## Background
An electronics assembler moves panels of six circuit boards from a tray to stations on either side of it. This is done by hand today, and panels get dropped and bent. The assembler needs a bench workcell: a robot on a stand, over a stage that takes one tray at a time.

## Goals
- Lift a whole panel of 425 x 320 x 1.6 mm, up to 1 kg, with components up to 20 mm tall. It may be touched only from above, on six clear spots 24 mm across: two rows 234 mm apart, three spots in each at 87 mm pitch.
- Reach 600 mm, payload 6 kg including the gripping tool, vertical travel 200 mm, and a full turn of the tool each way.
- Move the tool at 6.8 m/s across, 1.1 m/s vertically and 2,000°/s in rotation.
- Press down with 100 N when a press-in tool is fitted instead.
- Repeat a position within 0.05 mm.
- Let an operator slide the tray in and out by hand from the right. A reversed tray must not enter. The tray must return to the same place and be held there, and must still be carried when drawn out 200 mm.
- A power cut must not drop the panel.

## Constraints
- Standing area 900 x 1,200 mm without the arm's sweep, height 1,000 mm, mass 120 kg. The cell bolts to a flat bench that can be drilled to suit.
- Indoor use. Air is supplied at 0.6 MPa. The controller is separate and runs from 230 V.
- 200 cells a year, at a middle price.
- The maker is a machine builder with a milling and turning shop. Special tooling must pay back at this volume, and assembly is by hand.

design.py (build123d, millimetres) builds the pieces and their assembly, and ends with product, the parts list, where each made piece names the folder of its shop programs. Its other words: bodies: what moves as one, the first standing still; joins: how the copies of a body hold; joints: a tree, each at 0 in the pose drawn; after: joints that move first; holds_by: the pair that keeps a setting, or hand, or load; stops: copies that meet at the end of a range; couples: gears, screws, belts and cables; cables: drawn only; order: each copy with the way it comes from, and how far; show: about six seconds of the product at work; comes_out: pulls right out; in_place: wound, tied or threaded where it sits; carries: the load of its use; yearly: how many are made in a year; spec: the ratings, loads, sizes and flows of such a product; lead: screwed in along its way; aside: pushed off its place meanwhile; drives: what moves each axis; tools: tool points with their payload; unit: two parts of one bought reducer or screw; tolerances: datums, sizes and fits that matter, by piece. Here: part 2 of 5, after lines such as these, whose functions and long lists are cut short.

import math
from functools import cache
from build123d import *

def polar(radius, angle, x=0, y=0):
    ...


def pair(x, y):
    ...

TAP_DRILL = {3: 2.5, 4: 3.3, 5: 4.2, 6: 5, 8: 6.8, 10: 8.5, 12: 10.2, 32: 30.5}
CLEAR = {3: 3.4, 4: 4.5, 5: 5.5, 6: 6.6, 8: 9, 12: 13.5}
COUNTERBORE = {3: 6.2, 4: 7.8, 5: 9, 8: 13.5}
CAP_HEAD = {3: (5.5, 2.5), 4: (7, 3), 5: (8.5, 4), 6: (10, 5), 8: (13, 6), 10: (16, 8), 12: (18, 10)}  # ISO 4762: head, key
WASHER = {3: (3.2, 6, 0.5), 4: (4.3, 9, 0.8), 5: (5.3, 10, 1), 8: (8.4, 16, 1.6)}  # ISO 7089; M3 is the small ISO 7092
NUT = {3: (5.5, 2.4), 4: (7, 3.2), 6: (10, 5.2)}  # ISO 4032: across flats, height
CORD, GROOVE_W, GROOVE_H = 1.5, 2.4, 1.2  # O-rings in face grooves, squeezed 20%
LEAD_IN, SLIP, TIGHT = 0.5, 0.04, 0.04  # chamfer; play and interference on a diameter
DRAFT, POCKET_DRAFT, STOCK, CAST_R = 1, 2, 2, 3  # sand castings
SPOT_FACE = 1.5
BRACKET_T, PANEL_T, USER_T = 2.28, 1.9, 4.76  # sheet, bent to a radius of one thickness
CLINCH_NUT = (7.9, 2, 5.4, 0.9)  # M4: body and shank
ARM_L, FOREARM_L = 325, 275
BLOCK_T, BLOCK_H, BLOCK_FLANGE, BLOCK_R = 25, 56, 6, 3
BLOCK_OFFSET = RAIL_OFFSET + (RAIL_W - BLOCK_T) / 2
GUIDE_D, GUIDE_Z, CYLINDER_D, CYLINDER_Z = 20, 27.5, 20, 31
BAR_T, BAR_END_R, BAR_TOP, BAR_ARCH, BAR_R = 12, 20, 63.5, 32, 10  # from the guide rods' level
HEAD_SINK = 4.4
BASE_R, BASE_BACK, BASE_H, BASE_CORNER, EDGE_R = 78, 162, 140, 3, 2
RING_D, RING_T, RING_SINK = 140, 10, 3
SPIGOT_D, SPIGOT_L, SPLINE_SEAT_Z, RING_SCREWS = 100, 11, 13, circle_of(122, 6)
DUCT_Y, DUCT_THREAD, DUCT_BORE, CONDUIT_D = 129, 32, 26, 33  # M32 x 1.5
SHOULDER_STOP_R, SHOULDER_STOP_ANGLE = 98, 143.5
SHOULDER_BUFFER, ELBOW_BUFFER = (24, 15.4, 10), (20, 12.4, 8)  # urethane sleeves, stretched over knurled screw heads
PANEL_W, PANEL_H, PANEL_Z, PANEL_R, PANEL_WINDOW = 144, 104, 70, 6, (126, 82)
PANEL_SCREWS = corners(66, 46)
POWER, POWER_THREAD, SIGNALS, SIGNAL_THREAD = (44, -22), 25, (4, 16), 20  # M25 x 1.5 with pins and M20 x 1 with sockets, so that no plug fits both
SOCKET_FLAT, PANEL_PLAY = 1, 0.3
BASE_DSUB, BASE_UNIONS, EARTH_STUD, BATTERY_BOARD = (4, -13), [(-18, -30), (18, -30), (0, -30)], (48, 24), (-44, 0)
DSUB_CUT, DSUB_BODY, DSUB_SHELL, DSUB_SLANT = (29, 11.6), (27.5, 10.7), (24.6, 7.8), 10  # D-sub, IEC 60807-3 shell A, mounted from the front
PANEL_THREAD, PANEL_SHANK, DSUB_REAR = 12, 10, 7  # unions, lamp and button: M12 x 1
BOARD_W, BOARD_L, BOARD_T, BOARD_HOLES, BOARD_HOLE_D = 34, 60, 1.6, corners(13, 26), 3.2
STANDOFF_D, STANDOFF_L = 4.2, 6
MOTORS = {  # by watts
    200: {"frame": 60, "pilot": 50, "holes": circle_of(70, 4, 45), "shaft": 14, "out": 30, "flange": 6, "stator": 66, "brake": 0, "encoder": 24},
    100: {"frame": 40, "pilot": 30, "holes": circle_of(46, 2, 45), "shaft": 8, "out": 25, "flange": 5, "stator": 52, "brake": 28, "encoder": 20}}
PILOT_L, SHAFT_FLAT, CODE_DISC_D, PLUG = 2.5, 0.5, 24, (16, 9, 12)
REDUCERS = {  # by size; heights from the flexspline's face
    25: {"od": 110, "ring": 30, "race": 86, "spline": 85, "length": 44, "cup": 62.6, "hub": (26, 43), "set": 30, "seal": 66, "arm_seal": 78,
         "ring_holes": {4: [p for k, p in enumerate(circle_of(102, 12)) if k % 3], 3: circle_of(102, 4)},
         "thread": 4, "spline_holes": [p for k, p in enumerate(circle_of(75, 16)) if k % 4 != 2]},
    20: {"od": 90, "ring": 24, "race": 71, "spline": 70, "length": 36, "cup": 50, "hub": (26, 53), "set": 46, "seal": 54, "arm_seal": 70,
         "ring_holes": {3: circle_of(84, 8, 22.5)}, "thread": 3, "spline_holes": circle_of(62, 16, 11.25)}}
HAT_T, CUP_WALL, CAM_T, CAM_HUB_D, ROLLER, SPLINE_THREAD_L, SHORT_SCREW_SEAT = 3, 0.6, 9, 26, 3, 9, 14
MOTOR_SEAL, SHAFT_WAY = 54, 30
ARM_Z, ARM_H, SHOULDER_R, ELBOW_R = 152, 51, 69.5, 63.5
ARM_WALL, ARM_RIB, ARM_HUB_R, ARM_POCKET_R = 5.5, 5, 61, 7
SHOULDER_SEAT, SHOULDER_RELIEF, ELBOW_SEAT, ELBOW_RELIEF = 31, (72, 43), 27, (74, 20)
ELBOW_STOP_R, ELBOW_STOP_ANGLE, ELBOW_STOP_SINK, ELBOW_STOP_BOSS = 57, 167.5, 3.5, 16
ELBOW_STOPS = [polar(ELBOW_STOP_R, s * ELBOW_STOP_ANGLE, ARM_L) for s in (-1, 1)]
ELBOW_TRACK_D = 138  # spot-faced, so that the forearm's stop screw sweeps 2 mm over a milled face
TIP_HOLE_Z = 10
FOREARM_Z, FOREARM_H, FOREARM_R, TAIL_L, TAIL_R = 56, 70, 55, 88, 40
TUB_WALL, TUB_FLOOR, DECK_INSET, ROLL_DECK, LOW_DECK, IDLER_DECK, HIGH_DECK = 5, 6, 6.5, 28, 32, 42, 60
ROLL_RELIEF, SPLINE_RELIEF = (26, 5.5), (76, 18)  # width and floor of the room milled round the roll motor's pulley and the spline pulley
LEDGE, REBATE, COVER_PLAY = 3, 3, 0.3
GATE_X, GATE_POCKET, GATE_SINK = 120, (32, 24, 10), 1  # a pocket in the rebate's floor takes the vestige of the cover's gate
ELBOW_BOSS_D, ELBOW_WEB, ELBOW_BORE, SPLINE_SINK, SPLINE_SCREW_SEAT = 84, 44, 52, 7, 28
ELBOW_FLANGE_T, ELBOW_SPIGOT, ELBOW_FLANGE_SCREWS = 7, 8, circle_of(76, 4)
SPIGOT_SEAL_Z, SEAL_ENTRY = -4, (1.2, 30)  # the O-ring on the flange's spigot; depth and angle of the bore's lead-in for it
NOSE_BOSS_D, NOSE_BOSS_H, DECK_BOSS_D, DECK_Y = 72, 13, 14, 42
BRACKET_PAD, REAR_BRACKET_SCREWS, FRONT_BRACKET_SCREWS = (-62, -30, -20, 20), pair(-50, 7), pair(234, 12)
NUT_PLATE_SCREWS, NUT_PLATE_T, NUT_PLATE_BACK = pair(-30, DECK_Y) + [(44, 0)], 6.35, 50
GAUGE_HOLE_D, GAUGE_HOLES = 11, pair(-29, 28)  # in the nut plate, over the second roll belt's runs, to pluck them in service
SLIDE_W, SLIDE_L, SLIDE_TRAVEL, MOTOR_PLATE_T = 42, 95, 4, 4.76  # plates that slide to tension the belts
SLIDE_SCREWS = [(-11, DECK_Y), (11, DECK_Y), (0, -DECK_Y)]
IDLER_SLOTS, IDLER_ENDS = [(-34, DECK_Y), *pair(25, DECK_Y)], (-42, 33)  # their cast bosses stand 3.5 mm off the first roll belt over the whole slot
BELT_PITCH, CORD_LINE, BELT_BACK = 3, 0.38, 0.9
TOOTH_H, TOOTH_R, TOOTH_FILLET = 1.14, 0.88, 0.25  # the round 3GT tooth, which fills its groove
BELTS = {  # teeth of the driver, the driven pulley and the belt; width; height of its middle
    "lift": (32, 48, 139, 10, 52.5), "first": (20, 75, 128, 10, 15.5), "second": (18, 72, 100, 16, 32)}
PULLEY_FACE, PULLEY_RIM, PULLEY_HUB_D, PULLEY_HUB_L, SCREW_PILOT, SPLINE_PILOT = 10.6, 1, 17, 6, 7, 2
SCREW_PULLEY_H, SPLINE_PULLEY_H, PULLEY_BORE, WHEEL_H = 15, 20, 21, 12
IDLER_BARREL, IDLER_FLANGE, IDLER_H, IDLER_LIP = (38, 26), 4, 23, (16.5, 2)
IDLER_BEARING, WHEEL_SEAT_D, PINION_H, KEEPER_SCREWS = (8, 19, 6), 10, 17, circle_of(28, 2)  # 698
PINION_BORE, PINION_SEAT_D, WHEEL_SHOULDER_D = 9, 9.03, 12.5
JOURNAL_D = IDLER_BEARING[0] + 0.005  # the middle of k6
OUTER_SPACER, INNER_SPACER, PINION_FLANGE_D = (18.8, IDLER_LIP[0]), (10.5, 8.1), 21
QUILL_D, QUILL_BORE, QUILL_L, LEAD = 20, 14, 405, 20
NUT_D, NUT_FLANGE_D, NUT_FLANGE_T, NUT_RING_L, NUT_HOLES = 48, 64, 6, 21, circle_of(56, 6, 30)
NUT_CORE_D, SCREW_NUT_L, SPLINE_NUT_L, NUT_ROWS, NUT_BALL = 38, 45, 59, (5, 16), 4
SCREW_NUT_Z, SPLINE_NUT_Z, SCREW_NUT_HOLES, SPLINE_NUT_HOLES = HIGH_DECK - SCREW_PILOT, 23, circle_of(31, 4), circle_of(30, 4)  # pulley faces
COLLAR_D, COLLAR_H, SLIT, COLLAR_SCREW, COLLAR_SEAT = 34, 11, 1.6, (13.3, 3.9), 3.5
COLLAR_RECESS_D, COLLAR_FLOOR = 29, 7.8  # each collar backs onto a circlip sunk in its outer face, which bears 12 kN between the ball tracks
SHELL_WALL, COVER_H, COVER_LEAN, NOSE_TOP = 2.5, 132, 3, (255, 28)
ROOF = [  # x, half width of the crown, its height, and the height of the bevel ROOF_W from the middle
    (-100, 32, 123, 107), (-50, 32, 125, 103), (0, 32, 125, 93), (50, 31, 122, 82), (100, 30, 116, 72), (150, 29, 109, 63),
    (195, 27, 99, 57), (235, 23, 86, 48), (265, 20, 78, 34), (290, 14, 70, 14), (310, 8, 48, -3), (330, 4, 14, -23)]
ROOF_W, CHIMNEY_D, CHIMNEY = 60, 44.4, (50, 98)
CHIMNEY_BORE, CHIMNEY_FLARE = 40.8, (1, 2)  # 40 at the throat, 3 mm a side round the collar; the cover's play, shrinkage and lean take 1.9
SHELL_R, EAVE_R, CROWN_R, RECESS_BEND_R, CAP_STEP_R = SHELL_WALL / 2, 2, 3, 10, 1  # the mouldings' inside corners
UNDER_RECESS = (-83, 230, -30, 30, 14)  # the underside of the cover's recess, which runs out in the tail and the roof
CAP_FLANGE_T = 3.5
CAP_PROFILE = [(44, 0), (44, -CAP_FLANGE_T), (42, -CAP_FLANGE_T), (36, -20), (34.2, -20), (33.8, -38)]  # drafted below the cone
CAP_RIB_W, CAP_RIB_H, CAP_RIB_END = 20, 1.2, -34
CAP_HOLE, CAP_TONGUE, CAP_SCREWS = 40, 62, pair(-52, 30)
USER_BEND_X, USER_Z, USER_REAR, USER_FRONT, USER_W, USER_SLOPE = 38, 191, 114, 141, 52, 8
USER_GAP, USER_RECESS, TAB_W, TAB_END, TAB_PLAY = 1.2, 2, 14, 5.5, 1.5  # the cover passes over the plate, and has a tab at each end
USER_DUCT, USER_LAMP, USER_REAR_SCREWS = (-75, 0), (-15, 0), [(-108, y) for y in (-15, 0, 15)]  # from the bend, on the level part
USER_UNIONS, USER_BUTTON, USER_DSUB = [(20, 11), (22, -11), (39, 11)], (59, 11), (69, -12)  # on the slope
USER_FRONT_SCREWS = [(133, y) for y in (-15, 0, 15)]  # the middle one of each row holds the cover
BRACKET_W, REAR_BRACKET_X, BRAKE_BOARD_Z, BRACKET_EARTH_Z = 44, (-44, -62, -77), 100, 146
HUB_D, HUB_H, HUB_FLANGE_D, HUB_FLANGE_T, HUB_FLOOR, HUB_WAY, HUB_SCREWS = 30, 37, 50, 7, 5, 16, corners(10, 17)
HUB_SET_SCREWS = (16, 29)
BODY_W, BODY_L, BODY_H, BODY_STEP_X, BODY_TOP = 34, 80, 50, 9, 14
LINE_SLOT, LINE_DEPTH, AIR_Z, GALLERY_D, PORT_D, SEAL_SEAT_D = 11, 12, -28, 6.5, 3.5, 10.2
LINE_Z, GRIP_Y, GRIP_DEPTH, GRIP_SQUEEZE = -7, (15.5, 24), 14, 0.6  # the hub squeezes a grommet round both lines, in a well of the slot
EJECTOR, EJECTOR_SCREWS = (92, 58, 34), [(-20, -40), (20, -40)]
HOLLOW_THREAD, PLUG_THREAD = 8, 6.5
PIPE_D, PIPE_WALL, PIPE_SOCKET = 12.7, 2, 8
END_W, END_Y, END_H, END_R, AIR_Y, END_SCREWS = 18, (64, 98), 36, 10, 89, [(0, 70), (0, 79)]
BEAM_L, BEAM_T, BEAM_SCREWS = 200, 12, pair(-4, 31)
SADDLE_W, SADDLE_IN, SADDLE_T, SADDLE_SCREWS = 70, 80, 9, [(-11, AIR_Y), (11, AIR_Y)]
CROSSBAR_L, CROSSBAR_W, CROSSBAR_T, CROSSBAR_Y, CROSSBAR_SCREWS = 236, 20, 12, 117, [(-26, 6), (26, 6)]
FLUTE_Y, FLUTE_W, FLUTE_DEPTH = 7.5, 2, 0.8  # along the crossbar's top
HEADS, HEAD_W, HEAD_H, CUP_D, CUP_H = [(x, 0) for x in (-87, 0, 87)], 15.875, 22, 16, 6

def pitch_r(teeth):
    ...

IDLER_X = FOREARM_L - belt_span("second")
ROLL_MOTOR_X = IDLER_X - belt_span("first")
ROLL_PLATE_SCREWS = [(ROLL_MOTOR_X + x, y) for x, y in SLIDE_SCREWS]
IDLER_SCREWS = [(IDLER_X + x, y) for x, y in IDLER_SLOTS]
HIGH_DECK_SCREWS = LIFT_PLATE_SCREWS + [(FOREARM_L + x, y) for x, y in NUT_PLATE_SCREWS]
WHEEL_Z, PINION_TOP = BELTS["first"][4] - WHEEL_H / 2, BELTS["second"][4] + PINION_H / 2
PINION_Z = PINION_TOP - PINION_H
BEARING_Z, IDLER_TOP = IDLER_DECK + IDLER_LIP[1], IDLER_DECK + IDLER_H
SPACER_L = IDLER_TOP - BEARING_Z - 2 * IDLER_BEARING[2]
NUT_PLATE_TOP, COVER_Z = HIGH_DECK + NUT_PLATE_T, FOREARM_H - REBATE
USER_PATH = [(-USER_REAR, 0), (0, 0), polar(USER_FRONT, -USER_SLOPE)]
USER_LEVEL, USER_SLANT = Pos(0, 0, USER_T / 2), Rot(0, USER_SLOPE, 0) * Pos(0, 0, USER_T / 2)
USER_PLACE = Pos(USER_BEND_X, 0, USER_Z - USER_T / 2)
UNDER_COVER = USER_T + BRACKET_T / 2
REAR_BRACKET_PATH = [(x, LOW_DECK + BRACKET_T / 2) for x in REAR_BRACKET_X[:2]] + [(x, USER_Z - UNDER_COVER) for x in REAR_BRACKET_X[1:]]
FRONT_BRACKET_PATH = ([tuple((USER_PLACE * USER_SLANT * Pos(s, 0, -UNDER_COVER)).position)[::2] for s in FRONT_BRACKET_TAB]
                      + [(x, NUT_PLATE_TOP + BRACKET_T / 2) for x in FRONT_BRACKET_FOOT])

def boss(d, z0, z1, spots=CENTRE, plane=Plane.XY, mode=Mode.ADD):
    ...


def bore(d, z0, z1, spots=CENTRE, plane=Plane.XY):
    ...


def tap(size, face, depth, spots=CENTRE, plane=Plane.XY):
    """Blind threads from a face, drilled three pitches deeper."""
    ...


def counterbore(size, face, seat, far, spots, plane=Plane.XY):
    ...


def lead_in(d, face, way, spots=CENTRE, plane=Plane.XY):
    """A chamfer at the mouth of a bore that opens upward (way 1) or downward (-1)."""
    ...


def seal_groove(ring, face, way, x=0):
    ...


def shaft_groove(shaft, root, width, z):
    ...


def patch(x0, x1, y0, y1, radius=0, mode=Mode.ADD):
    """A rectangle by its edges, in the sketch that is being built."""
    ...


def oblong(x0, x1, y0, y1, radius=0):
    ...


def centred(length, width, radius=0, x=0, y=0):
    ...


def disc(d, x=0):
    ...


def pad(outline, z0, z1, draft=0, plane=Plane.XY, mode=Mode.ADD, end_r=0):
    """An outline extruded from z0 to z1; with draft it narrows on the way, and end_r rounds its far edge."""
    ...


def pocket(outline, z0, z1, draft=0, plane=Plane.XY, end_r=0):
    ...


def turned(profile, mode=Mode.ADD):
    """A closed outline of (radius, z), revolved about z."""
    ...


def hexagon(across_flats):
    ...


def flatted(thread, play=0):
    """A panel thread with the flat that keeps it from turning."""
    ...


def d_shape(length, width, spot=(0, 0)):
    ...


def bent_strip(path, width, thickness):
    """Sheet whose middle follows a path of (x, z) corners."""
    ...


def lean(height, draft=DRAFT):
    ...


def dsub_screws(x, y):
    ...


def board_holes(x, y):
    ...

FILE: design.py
def make_connector_plate():
    """Closes the back of the base.."""
    with BuildPart() as plate:
        pad(centred(PANEL_W, PANEL_H, PANEL_R), 0, PANEL_T)
        bore(CLEAR[4], 0, PANEL_T, PANEL_SCREWS)
        for spot, size in ((POWER, POWER_THREAD), (SIGNALS, SIGNAL_THREAD)):
            pocket(Pos(*spot) * flatted(size, PANEL_PLAY), 0, PANEL_T)
        bore(PANEL_THREAD + 0.3, 0, PANEL_T, BASE_UNIONS)
        pocket(d_shape(*DSUB_CUT, BASE_DSUB), 0, PANEL_T)
        bore(CLEAR[3], 0, PANEL_T, dsub_screws(*BASE_DSUB))
        bore(4, 0, PANEL_T, [EARTH_STUD])
        bore(STANDOFF_D, 0, PANEL_T, board_holes(*BATTERY_BOARD))
    return plate.part


def make_board():
    """The bare laminate of the battery board and of the brake board.."""
    with BuildPart() as board:
        pad(centred(BOARD_W, BOARD_L), 0, BOARD_T)
        bore(BOARD_HOLE_D, 0, BOARD_T, BOARD_HOLES)
    return board.part


def make_shoulder_flange():
    reducer, motor, top = REDUCERS[25], MOTORS[200], SPIGOT_L + RING_T
    with BuildPart() as flange:
        turned([(motor["pilot"] / 2, 0), ((SPIGOT_D - SLIP) / 2, 0), ((SPIGOT_D - SLIP) / 2, SPIGOT_L), (RING_D / 2 - LEAD_IN, SPIGOT_L),
                (RING_D / 2 - LEAD_IN, top), (reducer["spline"] / 2, top), (reducer["spline"] / 2, SPLINE_SEAT_Z), (motor["pilot"] / 2, SPLINE_SEAT_Z)])
        chamfer(flange.edges().group_by(Axis.Z)[0] + flange.edges().group_by(Axis.Z)[-1], LEAD_IN)
        seal_groove(MOTOR_SEAL, 0, -1)
        tap(4, 0, 7.5, motor["holes"])
        bore(CLEAR[4], 0, SPLINE_SEAT_Z, reducer["spline_holes"])
        bore(5, SPIGOT_L, top, RING_SCREWS)
    return flange.part


# ---- First arm
def link_outline(r0, r1, length):
    angle = math.degrees(math.acos((r0 - r1) / length))
    with BuildSketch() as outline:
        with BuildLine():
            ThreePointArc(polar(r0, angle), (-r0, 0), polar(r0, -angle))
            Line(polar(r0, -angle), polar(r1, -angle, length))
            ThreePointArc(polar(r1, -angle, length), (length + r1, 0), polar(r1, angle, length))
            Line(polar(r1, angle, length), polar(r0, angle))
        make_face()
    return outline.sketch


def first_arm_casting():
    with BuildSketch() as bays:  # open below, between a long rib and a cross rib
        add(link_outline(SHOULDER_R - ARM_WALL, ELBOW_R - ARM_WALL, ARM_L))
        patch(ARM_HUB_R, ARM_L - ELBOW_STOP_R - ELBOW_STOP_BOSS / 2, -SHOULDER_R, SHOULDER_R, mode=Mode.INTERSECT)
        with Locations((ARM_L / 2, 0)):
            Rectangle(ARM_L, ARM_RIB, mode=Mode.SUBTRACT)
            Rectangle(ARM_RIB, 2 * SHOULDER_R, mode=Mode.SUBTRACT)
        fillet(bays.vertices(), ARM_POCKET_R)
    with BuildPart() as casting:
        pad(link_outline(SHOULDER_R, ELBOW_R, ARM_L), -STOCK, ARM_H, DRAFT, end_r=EDGE_R)
        pocket(bays.sketch, -STOCK, ARM_H - ARM_WALL, DRAFT, end_r=CAST_R)
        with Locations((SHOULDER_STOP_R, 0, -STOCK)):
            Cone(SHOULDER_BUFFER[0] / 2, SHOULDER_BUFFER[0] / 2 + lean(ARM_H), ARM_H, align=(Align.CENTER, Align.CENTER, Align.MIN))
        pocket(disc(REDUCERS[25]["od"] - 2 * STOCK), -STOCK, SHOULDER_SEAT - STOCK, POCKET_DRAFT, end_r=CAST_R)
        pocket(disc(SHOULDER_RELIEF[0]), SHOULDER_SEAT - STOCK, SHOULDER_RELIEF[1], POCKET_DRAFT, end_r=CAST_R)
        pocket(disc(ELBOW_RELIEF[0], ARM_L), -STOCK, ELBOW_RELIEF[1], POCKET_DRAFT, end_r=CAST_R)
        pocket(disc(REDUCERS[20]["od"] - 2 * STOCK, ARM_L), ARM_H, ELBOW_SEAT + STOCK, POCKET_DRAFT, end_r=CAST_R)
    return casting.part


def make_first_arm():
    shoulder, elbow = REDUCERS[25], REDUCERS[20]
    with BuildPart() as arm:
        add(first_arm_casting())
        split(bisect_by=Plane.XY)
        bore(shoulder["od"], 0, SHOULDER_SEAT)
        lead_in(shoulder["od"], 0, -1)
        seal_groove(shoulder["arm_seal"], SHOULDER_SEAT, -1)
        tap(4, SHOULDER_SEAT, 12, shoulder["ring_holes"][4])
        tap(3, SHOULDER_SEAT, 8, shoulder["ring_holes"][3])
        tap(10, 0, 23, [(SHOULDER_STOP_R, 0)])
        bore(elbow["od"], ELBOW_SEAT, ARM_H, [(ARM_L, 0)])
        bore(ELBOW_TRACK_D, ARM_H - SPOT_FACE, ARM_H, [(ARM_L, 0)])
        lead_in(elbow["od"], ARM_H - SPOT_FACE, 1, [(ARM_L, 0)])
        seal_groove(elbow["arm_seal"], ELBOW_SEAT, 1, ARM_L)
        tap(3, ELBOW_SEAT, -9, [(ARM_L + x, y) for x, y in elbow["ring_holes"][3]])
        bore(ELBOW_BUFFER[0] + 1, ARM_H - ELBOW_STOP_SINK, ARM_H, ELBOW_STOPS)
        tap(8, ARM_H - ELBOW_STOP_SINK, -18, ELBOW_STOPS)
        tap(5, ARM_L + ELBOW_R, -10, [(0, TIP_HOLE_Z)], Plane.YZ)  # for the transport strap
    return arm.part


# ---- Forearm
def forearm_outline(inset, nose=None):
    """The forearm from above; nose is the x and the radius of its round front."""
    half, tail, corner = FOREARM_R - inset, inset - TAIL_L, TAIL_R - inset
    x, radius = nose or (FOREARM_L, half)
    cx, cy = tail + corner, half - corner
    angle = math.degrees(math.acos((corner - radius) / math.hypot(x - cx, cy)) - math.atan2(cy, x - cx))
    with BuildSketch() as outline:
        with BuildLine():
            ThreePointArc(polar(radius, -angle, x), (x + radius, 0), polar(radius, angle, x))
            Line(polar(radius, angle, x), polar(corner, angle, cx, cy))
            CenterArc((cx, cy), corner, angle, 180 - angle)
            Line((tail, cy), (tail, -cy))
            CenterArc((cx, -cy), corner, 180, 180 - angle)
            Line(polar(corner, -angle, cx, -cy), polar(radius, -angle, x))
        make_face()
    return outline.sketch


def deck_boss(x, y, top):
    """A screw boss that grows out of the nearest wall."""
    half = DECK_BOSS_D / 2 + lean(top)
    reach = FOREARM_R - TUB_WALL / 2 - (abs(y) or x - FOREARM_L)
    with BuildSketch() as outline:
        with BuildLine():
            Polyline((0, -half), (reach, -half), (reach, half), (0, half))
            ThreePointArc((0, half), (-half, 0), (0, -half))
        make_face()
    pad(Pos(x, y) * Rot(0, 0, math.copysign(90, y) if y else 0) * outline.sketch, TUB_FLOOR / 2, top + STOCK, DRAFT)


def forearm_casting():
    web, stop = FOREARM_R - TUB_WALL / 2, ELBOW_STOP_BOSS / 2
    with BuildPart() as casting:
        pad(forearm_outline(0), FOREARM_H + STOCK, -STOCK, DRAFT, end_r=STOCK + CAST_R)
        pocket(forearm_outline(TUB_WALL), FOREARM_H + STOCK, TUB_FLOOR, DRAFT, end_r=CAST_R)
        with BuildSketch(mode=Mode.PRIVATE) as hub:
            Circle(ELBOW_BOSS_D / 2 + 1)
            patch(*BRACKET_PAD)
            Rectangle(ELBOW_WEB, 2 * web)
            fillet(hub.vertices().filter_by_position(Axis.Y, 1 - web, web - 1), CAST_R + 1)
        pad(hub.sketch, TUB_FLOOR / 2, LOW_DECK + STOCK, DRAFT)
        pad(disc(NOSE_BOSS_D, FOREARM_L), TUB_FLOOR / 2, NOSE_BOSS_H + STOCK, POCKET_DRAFT)
        pad(centred(2 * DECK_BOSS_D, 2 * DECK_BOSS_D, CAST_R, FOREARM_L + NOSE_BOSS_D / 2), TUB_FLOOR / 2, NOSE_BOSS_H + STOCK, POCKET_DRAFT)
        pad(oblong(ELBOW_BORE / 2 + CAST_R, ELBOW_STOP_R + stop, -stop, stop, CAST_R), TUB_FLOOR / 2, ELBOW_STOP_BOSS, DRAFT)
        for screws, deck in ((ROLL_PLATE_SCREWS, ROLL_DECK), (IDLER_SCREWS, IDLER_DECK), (HIGH_DECK_SCREWS, HIGH_DECK)):
            for x, y in screws:
                deck_boss(x, y, deck)
        pocket(disc(ELBOW_BORE - 2 * STOCK), LOW_DECK + STOCK, -STOCK, POCKET_DRAFT)
        pocket(disc(NUT_D - 2 * STOCK, FOREARM_L), NOSE_BOSS_H + STOCK, -STOCK, POCKET_DRAFT)
    return casting.part


def make_forearm():
    reducer, nose = REDUCERS[20], [(FOREARM_L, 0)]
    with BuildPart() as forearm:
        add(forearm_casting())
        split(bisect_by=Plane.XY)
        split(bisect_by=Plane.XY.offset(FOREARM_H), keep=Keep.BOTTOM)
        pocket(forearm_outline(LEDGE - COVER_PLAY), COVER_Z, FOREARM_H)
        pocket(gate_pocket_outline(), COVER_Z - GATE_SINK, COVER_Z)
        pocket(forearm_outline(DECK_INSET), HIGH_DECK, FOREARM_H)
        pocket(low_deck_outline(), LOW_DECK, HIGH_DECK)
        pocket(roll_deck_outline(), ROLL_DECK, LOW_DECK)
        pocket(idler_deck_outline(), IDLER_DECK, HIGH_DECK)
        pocket(roll_relief_outline(), ROLL_RELIEF[1], ROLL_DECK)
        bore(*SPLINE_RELIEF, HIGH_DECK, nose)
        bore(reducer["spline"], 0, SPLINE_SINK)
        lead_in(reducer["spline"], 0, -1)
        bore(ELBOW_BORE, 0, LOW_DECK)
        with Locations((0, 0, LOW_DECK - SEAL_ENTRY[0] / 2)):
            Cone(ELBOW_BORE / 2, ELBOW_BORE / 2 + lean(*SEAL_ENTRY), SEAL_ENTRY[0], mode=Mode.SUBTRACT)
        counterbore(3, LOW_DECK, SPLINE_SCREW_SEAT, 0, reducer["spline_holes"])
        tap(3, LOW_DECK, -7, ELBOW_FLANGE_SCREWS)
        tap(4, LOW_DECK, -10, REAR_BRACKET_SCREWS)
        tap(4, ROLL_DECK, -10, ROLL_PLATE_SCREWS)
        tap(4, IDLER_DECK, -10, IDLER_SCREWS)
        tap(4, HIGH_DECK, -14, HIGH_DECK_SCREWS)
        bore(NUT_D, 0, LOW_DECK, nose)
        lead_in(NUT_D, 0, -1, nose)
        bore(4, 0, NOSE_BOSS_H + STOCK, [(FOREARM_L + x, y) for x, y in NUT_HOLES + CAP_SCREWS])
        bore(8, 0, ELBOW_STOP_BOSS, [(ELBOW_STOP_R, 0)])
        bore(COUNTERBORE[8], 0, ELBOW_STOP_SINK, [(ELBOW_STOP_R, 0)])
    return forearm.part


def gate_pocket_outline():
    return centred(*GATE_POCKET, GATE_X, FOREARM_R - LEDGE + COVER_PLAY - GATE_POCKET[1] / 2)


def low_deck_outline():
    with BuildSketch() as outline:
        add(forearm_outline(DECK_INSET))
        patch(ROLL_MOTOR_X + SLIDE_W / 2 + SLIDE_TRAVEL + 1, 2 * FOREARM_L, -FOREARM_R, FOREARM_R, mode=Mode.SUBTRACT)
        fillet(outline.vertices().group_by(Axis.X)[-1], ARM_POCKET_R)
    return outline.sketch


def roll_deck_outline():
    return centred(SLIDE_W + 2 * SLIDE_TRAVEL + 2, 2 * (FOREARM_R - DECK_INSET), ARM_POCKET_R, ROLL_MOTOR_X)


def idler_deck_outline():
    (rear, front), room, half = IDLER_ENDS, SLIDE_TRAVEL + 1, FOREARM_R - DECK_INSET
    return oblong(IDLER_X + rear - room, IDLER_X + front + room, -half, half, ARM_POCKET_R)


def roll_relief_outline():
    with BuildSketch() as outline:
        with Locations((ROLL_MOTOR_X, 0)):
            SlotCenterToCenter(SLIDE_TRAVEL, ROLL_RELIEF[0])
    return outline.sketch


def make_elbow_flange():
    """Centres the elbow motor over the reducer, and shuts the grease in with an O-ring on each side.."""
    motor, top = MOTORS[200], ELBOW_FLANGE_T
    with BuildPart() as flange:
        boss(ELBOW_BOSS_D, 0, top)
        boss(ELBOW_BORE - SLIP, -ELBOW_SPIGOT, 0)
        bore(motor["pilot"], top - PILOT_L - LEAD_IN, top)
        chamfer(flange.edges().group_by(Axis.Z)[0] + flange.edges().group_by(Axis.Z)[-1], LEAD_IN)
        bore(SHAFT_WAY, -ELBOW_SPIGOT, top)
        seal_groove(MOTOR_SEAL, top, 1)
        shaft_groove(ELBOW_BORE, ELBOW_BORE - 2 * GROOVE_H, GROOVE_W, SPIGOT_SEAL_Z - GROOVE_W / 2)
        bore(4, 0, top, motor["holes"])
        bore(CLEAR[3], 0, top, ELBOW_FLANGE_SCREWS)
    return flange.part


def slide_outline(ends, screws):
    with BuildSketch() as outline:
        patch(*ends, -SLIDE_L / 2, SLIDE_L / 2, PANEL_R)
        with Locations(*screws):
            SlotCenterToCenter(SLIDE_TRAVEL, CLEAR[4], mode=Mode.SUBTRACT)
    return outline.sketch


def make_motor_plate():
    """Carries a 100 W motor and slides to tension its belt.."""
    with BuildPart() as plate:
        pad(slide_outline((-SLIDE_W / 2, SLIDE_W / 2), SLIDE_SCREWS), 0, MOTOR_PLATE_T)
        bore(MOTORS[100]["pilot"] + 0.3, 0, MOTOR_PLATE_T)
        bore(4, 0, MOTOR_PLATE_T, MOTORS[100]["holes"])
    return plate.part


def make_nut_plate():
    """Carries the ball screw nut.."""
    radius = FOREARM_R - DECK_INSET - 0.3
    with BuildPart() as plate:
        with BuildSketch() as outline:
            Circle(radius)
            patch(-NUT_PLATE_BACK, 0, -radius, radius)
            fillet(outline.vertices().group_by(Axis.X)[0], PANEL_R)
        extrude(amount=NUT_PLATE_T)
        bore(NUT_D, 0, NUT_PLATE_T)
        lead_in(NUT_D, NUT_PLATE_T, 1)
        bore(4, 0, NUT_PLATE_T, NUT_HOLES + [(x - FOREARM_L, y) for x, y in FRONT_BRACKET_SCREWS])
        bore(CLEAR[4], 0, NUT_PLATE_T, NUT_PLATE_SCREWS)
        bore(GAUGE_HOLE_D, 0, NUT_PLATE_T, GAUGE_HOLES)
    return plate.part


def barrel_outline():
    with BuildSketch() as outline:
        SlotOverall(*IDLER_BARREL)
    return outline.sketch


def make_idler_housing():
    """Holds both bearings of the roll drive's intermediate shaft. Its flange lies under the lift belt, which lifts off over the barrel.."""
    with BuildPart() as housing:
        pad(slide_outline(IDLER_ENDS, IDLER_SLOTS), 0, IDLER_FLANGE)
        pad(barrel_outline(), IDLER_FLANGE, IDLER_H)
        bore(IDLER_LIP[0], 0, IDLER_H)
        bore(IDLER_BEARING[1], IDLER_LIP[1], IDLER_H)
        lead_in(IDLER_BEARING[1], IDLER_H, 1)
        tap(3, IDLER_H, -7.5, KEEPER_SCREWS)
    return housing.part


def make_bearing_keeper():
    """Holds the outer rings down in the idler housing.."""
    with BuildPart() as keeper:
        pad(barrel_outline(), 0, PANEL_T)
        bore(IDLER_LIP[0], 0, PANEL_T)
        bore(CLEAR[3], 0, PANEL_T, KEEPER_SCREWS)
    return keeper.part


def spacer_ring(outside, inside):
    """Stands between the two bearings' rings.."""
    with BuildPart() as spacer:
        boss(outside, 0, SPACER_L)
        bore(inside, 0, SPACER_L)
    return spacer.part


def make_bearing_spacer():
    return spacer_ring(*OUTER_SPACER)


def make_inner_spacer():
    return spacer_ring(*INNER_SPACER)


def make_pinion_flange():
    """Guides the second roll belt's upper edge, and carries the lower inner ring.."""
    with BuildPart() as flange:
        boss(PINION_FLANGE_D, 0, PULLEY_RIM)
        boss(INNER_SPACER[0], 0, BEARING_Z - PINION_TOP)
        bore(INNER_SPACER[1], 0, BEARING_Z - PINION_TOP)
    return flange.part


def tooth_row(teeth, spot):
    """A closed row of 3GT teeth; spot(along, depth) lays it along a pitch line."""
    drop = TOOTH_H - TOOTH_R - TOOTH_FILLET
    mouth = math.sqrt((TOOTH_R + TOOTH_FILLET) ** 2 - drop ** 2)
    side = [polar(TOOTH_FILLET, angle, -mouth, TOOTH_FILLET) for angle in (-90, -45, math.degrees(math.atan2(drop, mouth)))]
    tooth = [*side, (0, TOOTH_H), *[(-u, depth) for u, depth in side[::-1]], (BELT_PITCH / 2, 0)]
    row = [Vector(spot(k * BELT_PITCH + u, CORD_LINE + depth)) for k in range(teeth) for u, depth in tooth]
    edges = [Edge.make_three_point_arc(a, b, c) if (a + c - b * 2).length > 0.001 else Edge.make_line(a, c) for a, b, c in zip(row[::2], row[1::2], row[2::2] + row[:1])]
    with BuildSketch() as outline:
        make_face(edges)
    return outline.sketch


def toothed(teeth):
    """The section of 3GT pulley stock, with a groove on +x."""
    return tooth_row(teeth, lambda along, depth: polar(pitch_r(teeth) - depth, math.degrees(along / pitch_r(teeth))))


def nut_pulley(teeth, height, pilot, holes):
    """Centred on a nut's end at z = 0 and screwed to it.."""
    top = height - pilot
    with BuildPart() as pulley:
        pad(toothed(teeth), -pilot, top)
        bore(NUT_CORE_D, -pilot, 0)
        lead_in(NUT_CORE_D, -pilot, -1)
        bore(PULLEY_BORE, 0, top)
        counterbore(4, top, top - HEAD_SINK, 0, holes)
    return pulley.part


def make_screw_pulley():
    return nut_pulley(BELTS["lift"][1], SCREW_PULLEY_H, SCREW_PILOT, SCREW_NUT_HOLES)


def make_spline_pulley():
    return nut_pulley(BELTS["second"][1], SPLINE_PULLEY_H, SPLINE_PILOT, SPLINE_NUT_HOLES)


def make_idler_wheel():
    """Pressed on the intermediate shaft.."""
    with BuildPart() as wheel:
        pad(toothed(BELTS["first"][1]), 0, WHEEL_H)
        bore(WHEEL_SEAT_D, 0, WHEEL_H)
        lead_in(WHEEL_SEAT_D, WHEEL_H, 1)
    return wheel.part


def make_idler_pinion():
    """Pressed on the intermediate shaft.."""
    with BuildPart() as pinion:
        pad(toothed(BELTS["second"][0]), 0, PINION_H)
        bore(PINION_BORE, 0, PINION_H)
        lead_in(PINION_BORE, 0, -1)
    return pinion.part


def make_idler_shaft():
    """The intermediate shaft."""
    pinion, top = PINION_Z - WHEEL_Z, IDLER_TOP - LEAD_IN - WHEEL_Z
    with BuildPart() as shaft:
        boss(WHEEL_SEAT_D + TIGHT, 0, WHEEL_H)
        boss(WHEEL_SHOULDER_D, WHEEL_H, pinion)
        boss(PINION_FLANGE_D, pinion - PULLEY_RIM, pinion)
        boss(PINION_SEAT_D, pinion, pinion + PINION_H - LEAD_IN)
        chamfer(shaft.edges().group_by(Axis.Z)[-1], LEAD_IN)
        boss(JOURNAL_D, pinion, top)
        chamfer(shaft.edges().group_by(Axis.Z)[0] + shaft.edges().group_by(Axis.Z)[-1], LEAD_IN)
        tap(5, top, -11)
    return shaft.part


def make_stop_collar():
    screw = [COLLAR_SCREW]
    with BuildPart() as collar:
        boss(COLLAR_D, 0, COLLAR_H)
        bore(QUILL_D, 0, COLLAR_H)
        bore(COLLAR_RECESS_D, COLLAR_FLOOR, COLLAR_H)
        chamfer(collar.edges().group_by(Axis.Z)[0] + collar.edges().group_by(Axis.Z)[-1], LEAD_IN)
        pocket(oblong(0, COLLAR_D, -SLIT / 2, SLIT / 2), 0, COLLAR_H)
        counterbore(3, COLLAR_D / 2, COLLAR_SEAT, 0, screw, Plane.XZ)
        pocket(Pos(*COLLAR_SCREW) * centred(COLLAR_H, COUNTERBORE[3], x=COLLAR_H / 2), COLLAR_SEAT, COLLAR_D / 2, plane=Plane.XZ)
        bore(3, -COLLAR_D / 2, 0, screw, Plane.XZ)
    return collar.part


def make_rear_bracket():
    """Carries the brake board, and takes the conduit's pull from the user plate.."""
    with BuildPart() as bracket:
        bent_strip(REAR_BRACKET_PATH, BRACKET_W, BRACKET_T)
        bore(CLEAR[4], LOW_DECK, LOW_DECK + BRACKET_T, REAR_BRACKET_SCREWS)
        bore(CLINCH_NUT[2], -UNDER_COVER - BRACKET_T, 0, USER_REAR_SCREWS, Plane(USER_PLACE * USER_LEVEL))
        bore(STANDOFF_D, REAR_BRACKET_X[2], REAR_BRACKET_X[0], board_holes(0, BRAKE_BOARD_Z), Plane.YZ)
        bore(4, REAR_BRACKET_X[2], REAR_BRACKET_X[0], [(0, BRACKET_EARTH_Z)], Plane.YZ)
    return bracket.part


def make_front_bracket():
    """Carries the front of the user plate and the cover.."""
    with BuildPart() as bracket:
        bent_strip(FRONT_BRACKET_PATH, BRACKET_W, BRACKET_T)
        bore(CLEAR[4], NUT_PLATE_TOP, NUT_PLATE_TOP + BRACKET_T, FRONT_BRACKET_SCREWS)
        bore(CLINCH_NUT[2], -UNDER_COVER - BRACKET_T, 0, USER_FRONT_SCREWS, Plane(USER_PLACE * USER_SLANT))
    return bracket.part

def make_user_plate():
    level, slant = Plane(USER_LEVEL), Plane(USER_SLANT)
    with BuildPart() as plate:
        bent_strip(USER_PATH, USER_W, USER_T)
        ends = plate.edges().filter_by(lambda e: abs(e.length - USER_T) < 0.01).group_by(Axis.X)
        fillet(ends[0] + ends[-1], PANEL_R)
        for screws, plane in ((USER_REAR_SCREWS, level), (USER_FRONT_SCREWS, slant)):
            bore(CLEAR[4], -USER_T, 0, screws[::2], plane)
            pocket(cover_tab(screws[1][0], TAB_PLAY), -USER_T, 0, plane=plane)
        bore(DUCT_THREAD + 0.3, -USER_T, 0, [USER_DUCT], level)
        bore(PANEL_THREAD + 0.3, -USER_T, 0, [USER_LAMP], level)
        bore(PANEL_THREAD + 0.3, -USER_T, 0, USER_UNIONS + [USER_BUTTON], slant)
        pocket(d_shape(*DSUB_CUT, USER_DSUB), -USER_T, 0, plane=slant)
        bore(3, -USER_T, 0, dsub_screws(*USER_DSUB), slant)
    return plate.part


def cover_tab(screw_x, play=0):
    outward = math.copysign(1, screw_x)
    return oblong(screw_x - outward * (TAB_END + play), screw_x + outward * TAB_W, -TAB_W / 2 - play, TAB_W / 2 + play, EDGE_R)


def user_outline(margin):
    return oblong(USER_BEND_X - USER_REAR - margin, USER_BEND_X + USER_PATH[2][0] + margin, -USER_W / 2 - margin, USER_W / 2 + margin, PANEL_R + margin)


def creases(part, above=0):
    """The edges over a height at which two faces meet at an angle."""
    normals = {}
    for face in part.faces():
        for edge in face.edges().filter_by(lambda e: (e @ 0.5).Z > above + 0.1):
            normals.setdefault(edge, []).append(face.normal_at(edge @ 0.5))
    return ShapeList(edge for edge, ways in normals.items() if ways[0].get_angle(ways[-1]) > 3)


def under_user_plate(outline, wall, radius):
    """The cover's recess round the user plate, lowered by a wall, with a radius round its floor."""
    z, bend = USER_Z - USER_T + SHELL_WALL - COVER_Z - wall, USER_BEND_X - lean(wall + USER_T / 2 - SHELL_WALL, USER_SLOPE / 2)
    with BuildPart() as room:
        pad(outline, COVER_H, CHIMNEY[0], DRAFT)
        with BuildSketch(Plane.XZ) as floor:
            Polygon((-FOREARM_L, z), (-FOREARM_L, 0), (2 * FOREARM_L, 0), polar(FOREARM_L, -USER_SLOPE, bend, z), (bend, z), align=None)
            fillet(floor.vertices().sort_by_distance((bend, z))[0], RECESS_BEND_R - wall)
        extrude(amount=ROOF_W, both=True, mode=Mode.SUBTRACT)
        fillet(creases(room.part).filter_by(lambda e: e.bounding_box().max.Z < z + 1), radius)
    return room.part


def cover_body(wall):
    """Leaning sides under a bevelled roof, so far inside the cover's skin."""
    with BuildPart() as roof:
        for k, (x, half, crown, eave) in enumerate(ROOF):
            before, after = ROOF[max(k - 1, 0)], ROOF[min(k + 1, len(ROOF) - 1)]
            fall, bevel = (before[2] - after[2]) / (after[0] - before[0]), (crown - eave) / (ROOF_W - half)
            side = [(ROOF_W, -COVER_H), (ROOF_W, eave - wall * math.hypot(1, fall, bevel)), (half - wall / 3, crown - wall * math.hypot(1, fall))]
            with BuildSketch(Plane.YZ.offset(x)):
                Polygon(*side, *[(-y, z) for y, z in side[::-1]], align=None)
        loft()
        if wall:
            fillet(roof.edges().filter_by(lambda e: e.length > FOREARM_L).sort_by(Axis.Z)[-2:], CROWN_R)
    with BuildPart() as body:
        loft([forearm_outline(LEDGE + wall).face(), Pos(0, 0, COVER_H) * forearm_outline(LEDGE + COVER_LEAN + wall, (NOSE_TOP[0], NOSE_TOP[1] - wall)).face()], ruled=True)
        add(roof.part, mode=Mode.INTERSECT)
    return body.part


@cache
def cover_form():
    (flare, depth), (foot, mouth) = CHIMNEY_FLARE, CHIMNEY
    throat = CHIMNEY_BORE / 2 - lean(mouth - depth - foot, DRAFT / 2)
    with BuildPart() as form:
        add(cover_body(0))
        add(under_user_plate(user_outline(USER_RECESS), 0, SHELL_R), mode=Mode.SUBTRACT)
        pad(disc(CHIMNEY_D, FOREARM_L), foot, mouth, DRAFT / 2)
        fillet(creases(form.part).filter_by(lambda e: (e @ 0.5).Z < mouth - depth and math.hypot((e @ 0.5).X - FOREARM_L, (e @ 0.5).Y) < CHIMNEY_D / 2), SHELL_R)
        with Locations((FOREARM_L, 0, mouth - depth / 2)):
            Cone(throat, throat + flare, depth, mode=Mode.SUBTRACT)
    return form.part


@cache
def cover_room():
    """The room inside the cover, with all its corners rounded.."""
    with BuildPart() as room:
        add(cover_body(SHELL_WALL))
        fillet(creases(room.part), EAVE_R)
        add(under_user_plate(oblong(*UNDER_RECESS), SHELL_WALL, SHELL_WALL), mode=Mode.SUBTRACT)
        fillet(creases(room.part), SHELL_R)
    return room.part


def cover_openings():
    screws = [(USER_BEND_X + USER_REAR_SCREWS[1][0], 0), ((USER_PLACE * USER_SLANT * Pos(*USER_FRONT_SCREWS[1], SHELL_WALL / 2 - USER_T)).position.X, 0)]
    with BuildSketch() as window:
        add(user_outline(USER_GAP))
        for x, _ in screws:
            add(cover_tab(x), mode=Mode.SUBTRACT)
    with BuildPart() as openings:
        pad(disc(CHIMNEY_BORE, FOREARM_L), CHIMNEY[0], CHIMNEY[1] - CHIMNEY_FLARE[1], DRAFT / 2)
        pad(window.sketch, CHIMNEY[1] - REBATE, COVER_H, DRAFT)
        boss(CLEAR[5], CHIMNEY[1] - 2 * REBATE, COVER_H, screws)
    return openings.part


def make_cover():
    with BuildPart() as cover:
        add(cover_form())
        add(cover_room(), mode=Mode.SUBTRACT)
        add(cover_openings(), mode=Mode.SUBTRACT)
    return cover.part


def cap_form():
    radius, (waist, waist_z) = CAP_PROFILE[0][0], CAP_PROFILE[-2]
    with BuildPart() as form:
        with BuildSketch(mode=Mode.PRIVATE) as flange:
            Circle(radius)
            patch(-CAP_TONGUE, 0, -radius, radius)
            fillet(flange.vertices().group_by(Axis.X)[0], BAR_R)
        pad(flange.sketch, 0, -CAP_FLANGE_T, POCKET_DRAFT)
        turned([(0, -CAP_FLANGE_T), *CAP_PROFILE[2:], (0, CAP_PROFILE[-1][1])])
        fillet(form.edges().group_by(Axis.Z)[0], SHELL_WALL + 1)
        for root, blend in ((CAP_PROFILE[2][0], SHELL_R), (waist, CAP_STEP_R)):
            fillet(form.edges().filter_by(GeomType.CIRCLE).filter_by(lambda e: abs(e.radius - root) < 0.001), blend)
        with BuildSketch(mode=Mode.PRIVATE) as ribs:
            Rectangle(2 * radius, CAP_RIB_W)
            Rectangle(CAP_RIB_W, 2 * radius)
            Circle(waist + CAP_RIB_H, mode=Mode.INTERSECT)
        pad(ribs.sketch, waist_z, CAP_RIB_END, DRAFT)
    return form.part


def cap_room():
    (mouth, _), (step, _), (waist, waist_z), (end, end_z) = CAP_PROFILE[2:]
    with BuildPart() as room:
        turned([(0, 0), (mouth - SHELL_WALL + 1, 0), (step - SHELL_WALL + 1, waist_z + SHELL_WALL), (waist - SHELL_WALL, waist_z),
                (end - SHELL_WALL, end_z + SHELL_WALL), (0, end_z + SHELL_WALL)])
        fillet(room.edges().group_by(Axis.Z)[0], CAP_STEP_R)
        fillet(room.edges().filter_by(Plane.XY).filter_by_position(Axis.Z, waist_z - 1, waist_z + SHELL_WALL + 1), SHELL_WALL)
        boss(CAP_HOLE, end_z, waist_z)
        boss(CLEAR[4], -CAP_FLANGE_T, 0, CAP_SCREWS)
    return room.part


def make_lower_cap():
    with BuildPart() as cap:
        add(cap_form())
        add(cap_room(), mode=Mode.SUBTRACT)
    return cap.part


# ---- Suction tool; the vacuum runs from the ejector through block, pipes, end blocks, saddles and crossbars to the cups
def make_tool_hub():
    with BuildPart() as hub:
        boss(HUB_FLANGE_D, 0, HUB_FLANGE_T)
        boss(HUB_D, 0, HUB_H)
        bore(QUILL_D, HUB_FLOOR, HUB_H)  # the robot's 20 mm tool seat
        bore(HUB_WAY, 0, HUB_FLOOR)
        chamfer(hub.edges().group_by(Axis.Z)[0] + hub.edges().group_by(Axis.Z)[-1], LEAD_IN)
        pad(centred(BODY_W, BODY_L), 0, HUB_H, mode=Mode.INTERSECT)
        bore(CLEAR[4], 0, HUB_FLANGE_T, HUB_SCREWS)
        bore(5, -HUB_D / 2, 0, [(0, z) for z in HUB_SET_SCREWS], Plane.XZ)
    return hub.part


def make_tool_block():
    with BuildPart() as block:
        pad(centred(BODY_W, BODY_L), -BODY_H, 0)
        pocket(oblong(BODY_STEP_X, BODY_W, -BODY_L, BODY_L), -BODY_H, -BODY_TOP)
        pocket(line_slot(), -LINE_DEPTH, 0)
        pocket(grip_outline(), -GRIP_DEPTH, -LINE_DEPTH)
        tap(4, 0, -10.5, HUB_SCREWS)
        tap(4, -BODY_H, 10, BEAM_SCREWS)
        counterbore(4, -BODY_W / 2, HEAD_SINK - BODY_W / 2, BODY_STEP_X, EJECTOR_SCREWS, Plane.YZ)
        bore(GALLERY_D, -BODY_L / 2, BODY_L / 2, [(0, AIR_Z)], Plane.XZ)
        for side in (-1, 1):
            bore(PIPE_D + 0.1, side * BODY_L / 2, side * (BODY_L / 2 - PIPE_SOCKET), [(0, AIR_Z)], Plane.XZ)
        bore(PORT_D, 0, BODY_STEP_X, [(0, AIR_Z)], Plane.YZ)
        bore(SEAL_SEAT_D, BODY_STEP_X - GROOVE_H, BODY_STEP_X, [(0, AIR_Z)], Plane.YZ)
    return block.part


def line_slot():
    """Leads cable and tube from the quill's bore out of the block's far end.."""
    return oblong(-LINE_SLOT / 2, LINE_SLOT / 2, -HUB_WAY / 2, BODY_L / 2 + LINE_SLOT, LINE_SLOT / 2 - 1)


def grip_outline(more=0):
    return oblong(-(LINE_SLOT + more) / 2, (LINE_SLOT + more) / 2, *GRIP_Y, CAST_R)


def make_vacuum_pipe():
    length = END_Y[0] - BODY_L / 2 + 2 * PIPE_SOCKET - 1
    with BuildPart() as pipe:
        boss(PIPE_D, 0, length)
        bore(PIPE_D - 2 * PIPE_WALL, 0, length)
    return pipe.part


def make_end_block():
    air = [(0, BODY_H + AIR_Z)]
    with BuildPart() as block:
        pad(oblong(-END_W / 2, END_W / 2, *END_Y), 0, END_H)
        fillet(block.edges().filter_by(Axis.X).group_by(Axis.Z)[-1].sort_by(Axis.Y)[-1], END_R)
        bore(PIPE_D + 0.1, -END_Y[0], -END_Y[0] - PIPE_SOCKET, air, Plane.XZ)
        bore(GALLERY_D, -END_Y[0], -AIR_Y - PORT_D, air, Plane.XZ)
        bore(PORT_D, 0, BODY_H + AIR_Z, [(0, AIR_Y)])
        tap(4, 0, 10, END_SCREWS)
    return block.part


def make_tool_beam():
    with BuildPart() as beam:
        pad(centred(BODY_W, BEAM_L), 0, BEAM_T)
        counterbore(4, 0, HEAD_SINK, BEAM_T, BEAM_SCREWS + [(x, side * y) for x, y in END_SCREWS for side in (-1, 1)])
        bore(4, 0, BEAM_T, [(x, side * y) for x, y in SADDLE_SCREWS for side in (-1, 1)])
        bore(PORT_D, 0, BEAM_T, pair(0, AIR_Y))
        bore(SEAL_SEAT_D, BEAM_T - GROOVE_H, BEAM_T, pair(0, AIR_Y))
    return beam.part


def make_saddle():
    middle = [(0, SADDLE_T / 2)]
    with BuildPart() as saddle:
        pad(oblong(-SADDLE_W / 2, SADDLE_W / 2, SADDLE_IN, CROSSBAR_Y + CROSSBAR_W / 2), 0, SADDLE_T)
        bore(CLEAR[4], 0, SADDLE_T, SADDLE_SCREWS)
        bore(CLEAR[3], 0, SADDLE_T, [(x, CROSSBAR_Y + y) for x, y in CROSSBAR_SCREWS])
        bore(CLEAR[6], 0, SADDLE_T, [(0, CROSSBAR_Y)])
        bore(SEAL_SEAT_D, SADDLE_T - GROOVE_H, SADDLE_T, [(0, AIR_Y), (0, CROSSBAR_Y)])
        bore(PORT_D, SADDLE_T / 2, SADDLE_T, [(0, AIR_Y)])
        bore(TAP_DRILL[5], -SADDLE_IN, -CROSSBAR_Y, middle, Plane.XZ)
        bore(5, -SADDLE_IN, -SADDLE_IN - PLUG_THREAD, middle, Plane.XZ)
    return saddle.part


def crossbar_section():
    with BuildSketch() as section:
        with Locations((0, CROSSBAR_T / 2)):
            RectangleRounded(CROSSBAR_W, CROSSBAR_T, LEAD_IN)
            Circle(TAP_DRILL[5] / 2, mode=Mode.SUBTRACT)
        with Locations((-FLUTE_Y, CROSSBAR_T), (FLUTE_Y, CROSSBAR_T)):
            RectangleRounded(FLUTE_W, 2 * FLUTE_DEPTH, LEAD_IN, mode=Mode.SUBTRACT)
    return section.sketch


def make_crossbar():
    with BuildPart() as bar:
        pad(crossbar_section(), -CROSSBAR_L / 2, CROSSBAR_L / 2, plane=Plane.YZ)
        bore(CLEAR[6], 0, CROSSBAR_T, HEADS)
        bore(SEAL_SEAT_D, CROSSBAR_T - GROOVE_H, CROSSBAR_T, HEADS)
        bore(3, 0, CROSSBAR_T, CROSSBAR_SCREWS)
        for side in (-1, 1):
            bore(5, side * CROSSBAR_L / 2, side * (CROSSBAR_L / 2 - PLUG_THREAD), [(0, CROSSBAR_T / 2)], Plane.YZ)
    return bar.part


def make_pickup_head():
    with BuildPart() as head:
        pad(centred(HEAD_W, HEAD_W), 0, HEAD_H)
        bore(5, 0, HEAD_H)
        bore(SEAL_SEAT_D, HEAD_H - GROOVE_H, HEAD_H)
    return head.part


# ---- Standard parts
@cache
def standard(name):
    kind, size = name.split()
    d, length = [*(float(v) for v in size.lstrip("M").split("x")), 0][:2]
    with BuildPart() as part:
        if kind == "ISO4762":
            boss(CAP_HEAD[d][0], 0, d)
            chamfer(part.edges().group_by(Axis.Z)[-1], d / 10)
            boss(d, -length, 0)
            pocket(hexagon(CAP_HEAD[d][1]), 0.45 * d, d)
        elif kind == "ISO7380":
            turned([(0, -length), (d / 2, -length), (d / 2, 0), (0.95 * d, 0), (0.87 * d, 0.22 * d), (0.4 * d, 0.55 * d), (0, 0.55 * d)])
            pocket(hexagon(0.625 * d), 0.2 * d, d)
        elif kind == "ISO4026":
            boss(d, -length, 0)
            chamfer(part.edges().group_by(Axis.Z)[0], 0.12 * d)
            pocket(hexagon(d / 2), -0.4 * length, 0)
        elif kind in ("ISO7089", "ISO7092"):
            boss(WASHER[d][1], 0, WASHER[d][2])
            bore(WASHER[d][0], 0, WASHER[d][2])
        elif kind == "ISO4032":
            pad(hexagon(NUT[d][0]), 0, NUT[d][1])
            bore(d, 0, NUT[d][1])
        elif kind == "ISO2338":
            boss(d, 0, length)
            chamfer(part.edges().filter_by(GeomType.CIRCLE), d / 10)
        elif kind == "CLINCH":
            boss(CLINCH_NUT[0], 0, CLINCH_NUT[1])
            boss(CLINCH_NUT[2], -CLINCH_NUT[3], 0)
            bore(d, -CLINCH_NUT[3], CLINCH_NUT[1])
        elif kind == "STANDOFF":
            boss(STANDOFF_D, 0, length)
            bore(d, 0, length)
        else:
            Torus((d + length) / 2, length / 2)
    return part.part


def sleeve(outside, inside, length):
    with BuildPart() as tube:
        boss(outside, 0, length)
        bore(inside, 0, length)
    return tube.part


def ball_row(d, z, ball, mode):
    with Locations((0, 0, z)):
        Torus(d / 2, ball / 2, mode=mode)


def bearing_ring(inner):
    inside, outside, width = IDLER_BEARING
    with BuildPart() as ring:
        boss(inside + 3.5 if inner else outside, 0, width)
        bore(inside if inner else inside + 3.5 + SLIP, 0, width)
        ball_row(inside + 3.5, width / 2, 2 + SLIP * (not inner), Mode.ADD if inner else Mode.SUBTRACT)
    return ring.part


def make_guide_rod():
    with BuildPart() as rod:
        boss(GUIDE_D - SLIP, -BLOCK_OFFSET - BLOCK_T / 2, BLOCK_OFFSET + BLOCK_T / 2)
        chamfer(rod.edges().filter_by(GeomType.CIRCLE), LEAD_IN)
    return rod.part


# ---- Servo motors: the flange's face is on z = 0 and the shaft points down.
def motor_section(watts):
    frame = MOTORS[watts]["frame"]
    with BuildSketch() as section:
        Rectangle(frame, frame)
        with GridLocations(frame, frame, 2, 2):
            RectangleRounded(frame / 5 + 9, frame / 5 + 9, 4, mode=Mode.SUBTRACT)
    return section.sketch


def plug_mouth(watts, stage):
    """Where a lead enters the keyed plug on the stator, the brake or the encoder."""
    motor, stages = MOTORS[watts], ("stator", "brake", "encoder")
    top = sum(motor[s] for s in stages[:stages.index(stage) + 1])
    on_end = stage == "stator" and not motor["brake"]
    return -PLUG[0] / 2, (MOTORS[100]["frame"] + PLUG[1]) / (-2 if stage == "stator" else 2), top + (PLUG[2] / 2 if on_end else -PLUG[2] / 2 - 4)


def plug(watts, stage):
    _, y, z = plug_mouth(watts, stage)
    with Locations((0, y, z)):
        Box(*PLUG)


def set_screw_planes(z):
    return [Plane(origin=(0, 0, z), z_dir=way) for way in ((1, 0, 0), (0, 1, 0))]


@cache
def stator(watts):
    motor = MOTORS[watts]
    with BuildPart() as case:
        pad(centred(motor["frame"], motor["frame"], CAST_R), 0, motor["flange"])
        pad(motor_section(watts), motor["flange"], motor["stator"])
        boss(motor["pilot"] - SLIP / 2, -PILOT_L, 0)
        plug(watts, "stator")
        bore(CLEAR[4], 0, motor["flange"], motor["holes"])
        bore(motor["shaft"] + SLIP, -PILOT_L, motor["stator"])
        bore(motor["frame"] / 2 + 1, 10, motor["stator"] - 10)
    return case.part


@cache
def rotor(watts):
    motor = MOTORS[watts]
    end = motor["stator"] + motor["brake"]
    with BuildPart() as shaft:
        boss(motor["shaft"] - SLIP / 4, -motor["out"], end + 8)
        chamfer(shaft.edges().group_by(Axis.Z)[0], LEAD_IN / 2)
        boss(motor["frame"] / 2, 10 + SLIP, motor["stator"] - 10 - SLIP)  # magnets
        boss(CODE_DISC_D, end + 6, end + 8)
        if motor["brake"]:
            boss(motor["frame"] * 0.7, end - 8, end - 5)  # friction disc
        for plane in set_screw_planes(0):
            pocket(oblong(-motor["shaft"], motor["shaft"], -motor["out"], -4), motor["shaft"] / 2 - SHAFT_FLAT, motor["shaft"],
                   plane=Plane(origin=(0, 0, 0), x_dir=Vector(0, 0, 1).cross(plane.z_dir), z_dir=plane.z_dir))
    return shaft.part


@cache
def brake(watts):
    motor = MOTORS[watts]
    end = motor["stator"] + motor["brake"]
    with BuildPart() as coil:
        pad(motor_section(watts), motor["stator"], end)
        plug(watts, "brake")
        bore(motor["shaft"] + 1, motor["stator"], end)
        bore(motor["frame"] * 0.7 + 1, end - 8.1, end - 4.9)
    return coil.part


@cache
def encoder(watts):
    motor = MOTORS[watts]
    start = motor["stator"] + motor["brake"]
    with BuildPart() as cap:
        pad(motor_section(100), start, start + motor["encoder"])
        plug(watts, "encoder")
        bore(CODE_DISC_D + 4, start, start + motor["encoder"] - 4)
    return cap.part


# ---- Strain wave reducers: the flexspline's face is on z = 0 and the motor is above.
def ring_holes(size):
    for thread, spots in REDUCERS[size]["ring_holes"].items():
        bore(CLEAR[thread], 0, REDUCERS[size]["ring"], spots)


def roller_row(size, play, mode):
    radius, z, half = REDUCERS[size]["race"] / 2, (HAT_T + REDUCERS[size]["ring"]) / 2, ROLLER + play
    turned([(radius - half, z), (radius, z - half), (radius + half, z), (radius, z + half)], mode)


def flexspline(size):
    gear = REDUCERS[size]
    with BuildPart() as hat:
        boss(gear["od"] - SLIP, 0, HAT_T)
        boss(gear["cup"], 0, gear["length"] - 1)
        bore(gear["cup"] - 2 * CUP_WALL, 0, gear["length"])
        ring_holes(size)
    return hat.part


def roller_ring(size):
    gear = REDUCERS[size]
    with BuildPart() as ring:
        boss(gear["od"] - SLIP, HAT_T, gear["ring"])
        bore(gear["race"] + SLIP, HAT_T, gear["ring"])
        roller_row(size, SLIP, Mode.SUBTRACT)
        ring_holes(size)
        if len(gear["ring_holes"]) > 1:
            bore(COUNTERBORE[3], SHORT_SCREW_SEAT, gear["ring"], gear["ring_holes"][3])
    return ring.part


def circular_spline(size):
    gear = REDUCERS[size]
    with BuildPart() as spline:
        boss(gear["race"], HAT_T + LEAD_IN, gear["ring"])
        boss(gear["spline"] - SLIP, gear["ring"], gear["length"])
        roller_row(size, 0, Mode.ADD)
        bore(gear["cup"] + 0.1, 0, gear["length"])
        bore(gear["cup"] + 4, 0, gear["length"] - CAM_T - 2)
        seal_groove(gear["seal"], gear["length"], 1)
        bore(gear["thread"], gear["length"] - SPLINE_THREAD_L, gear["length"], gear["spline_holes"])
    return spline.part
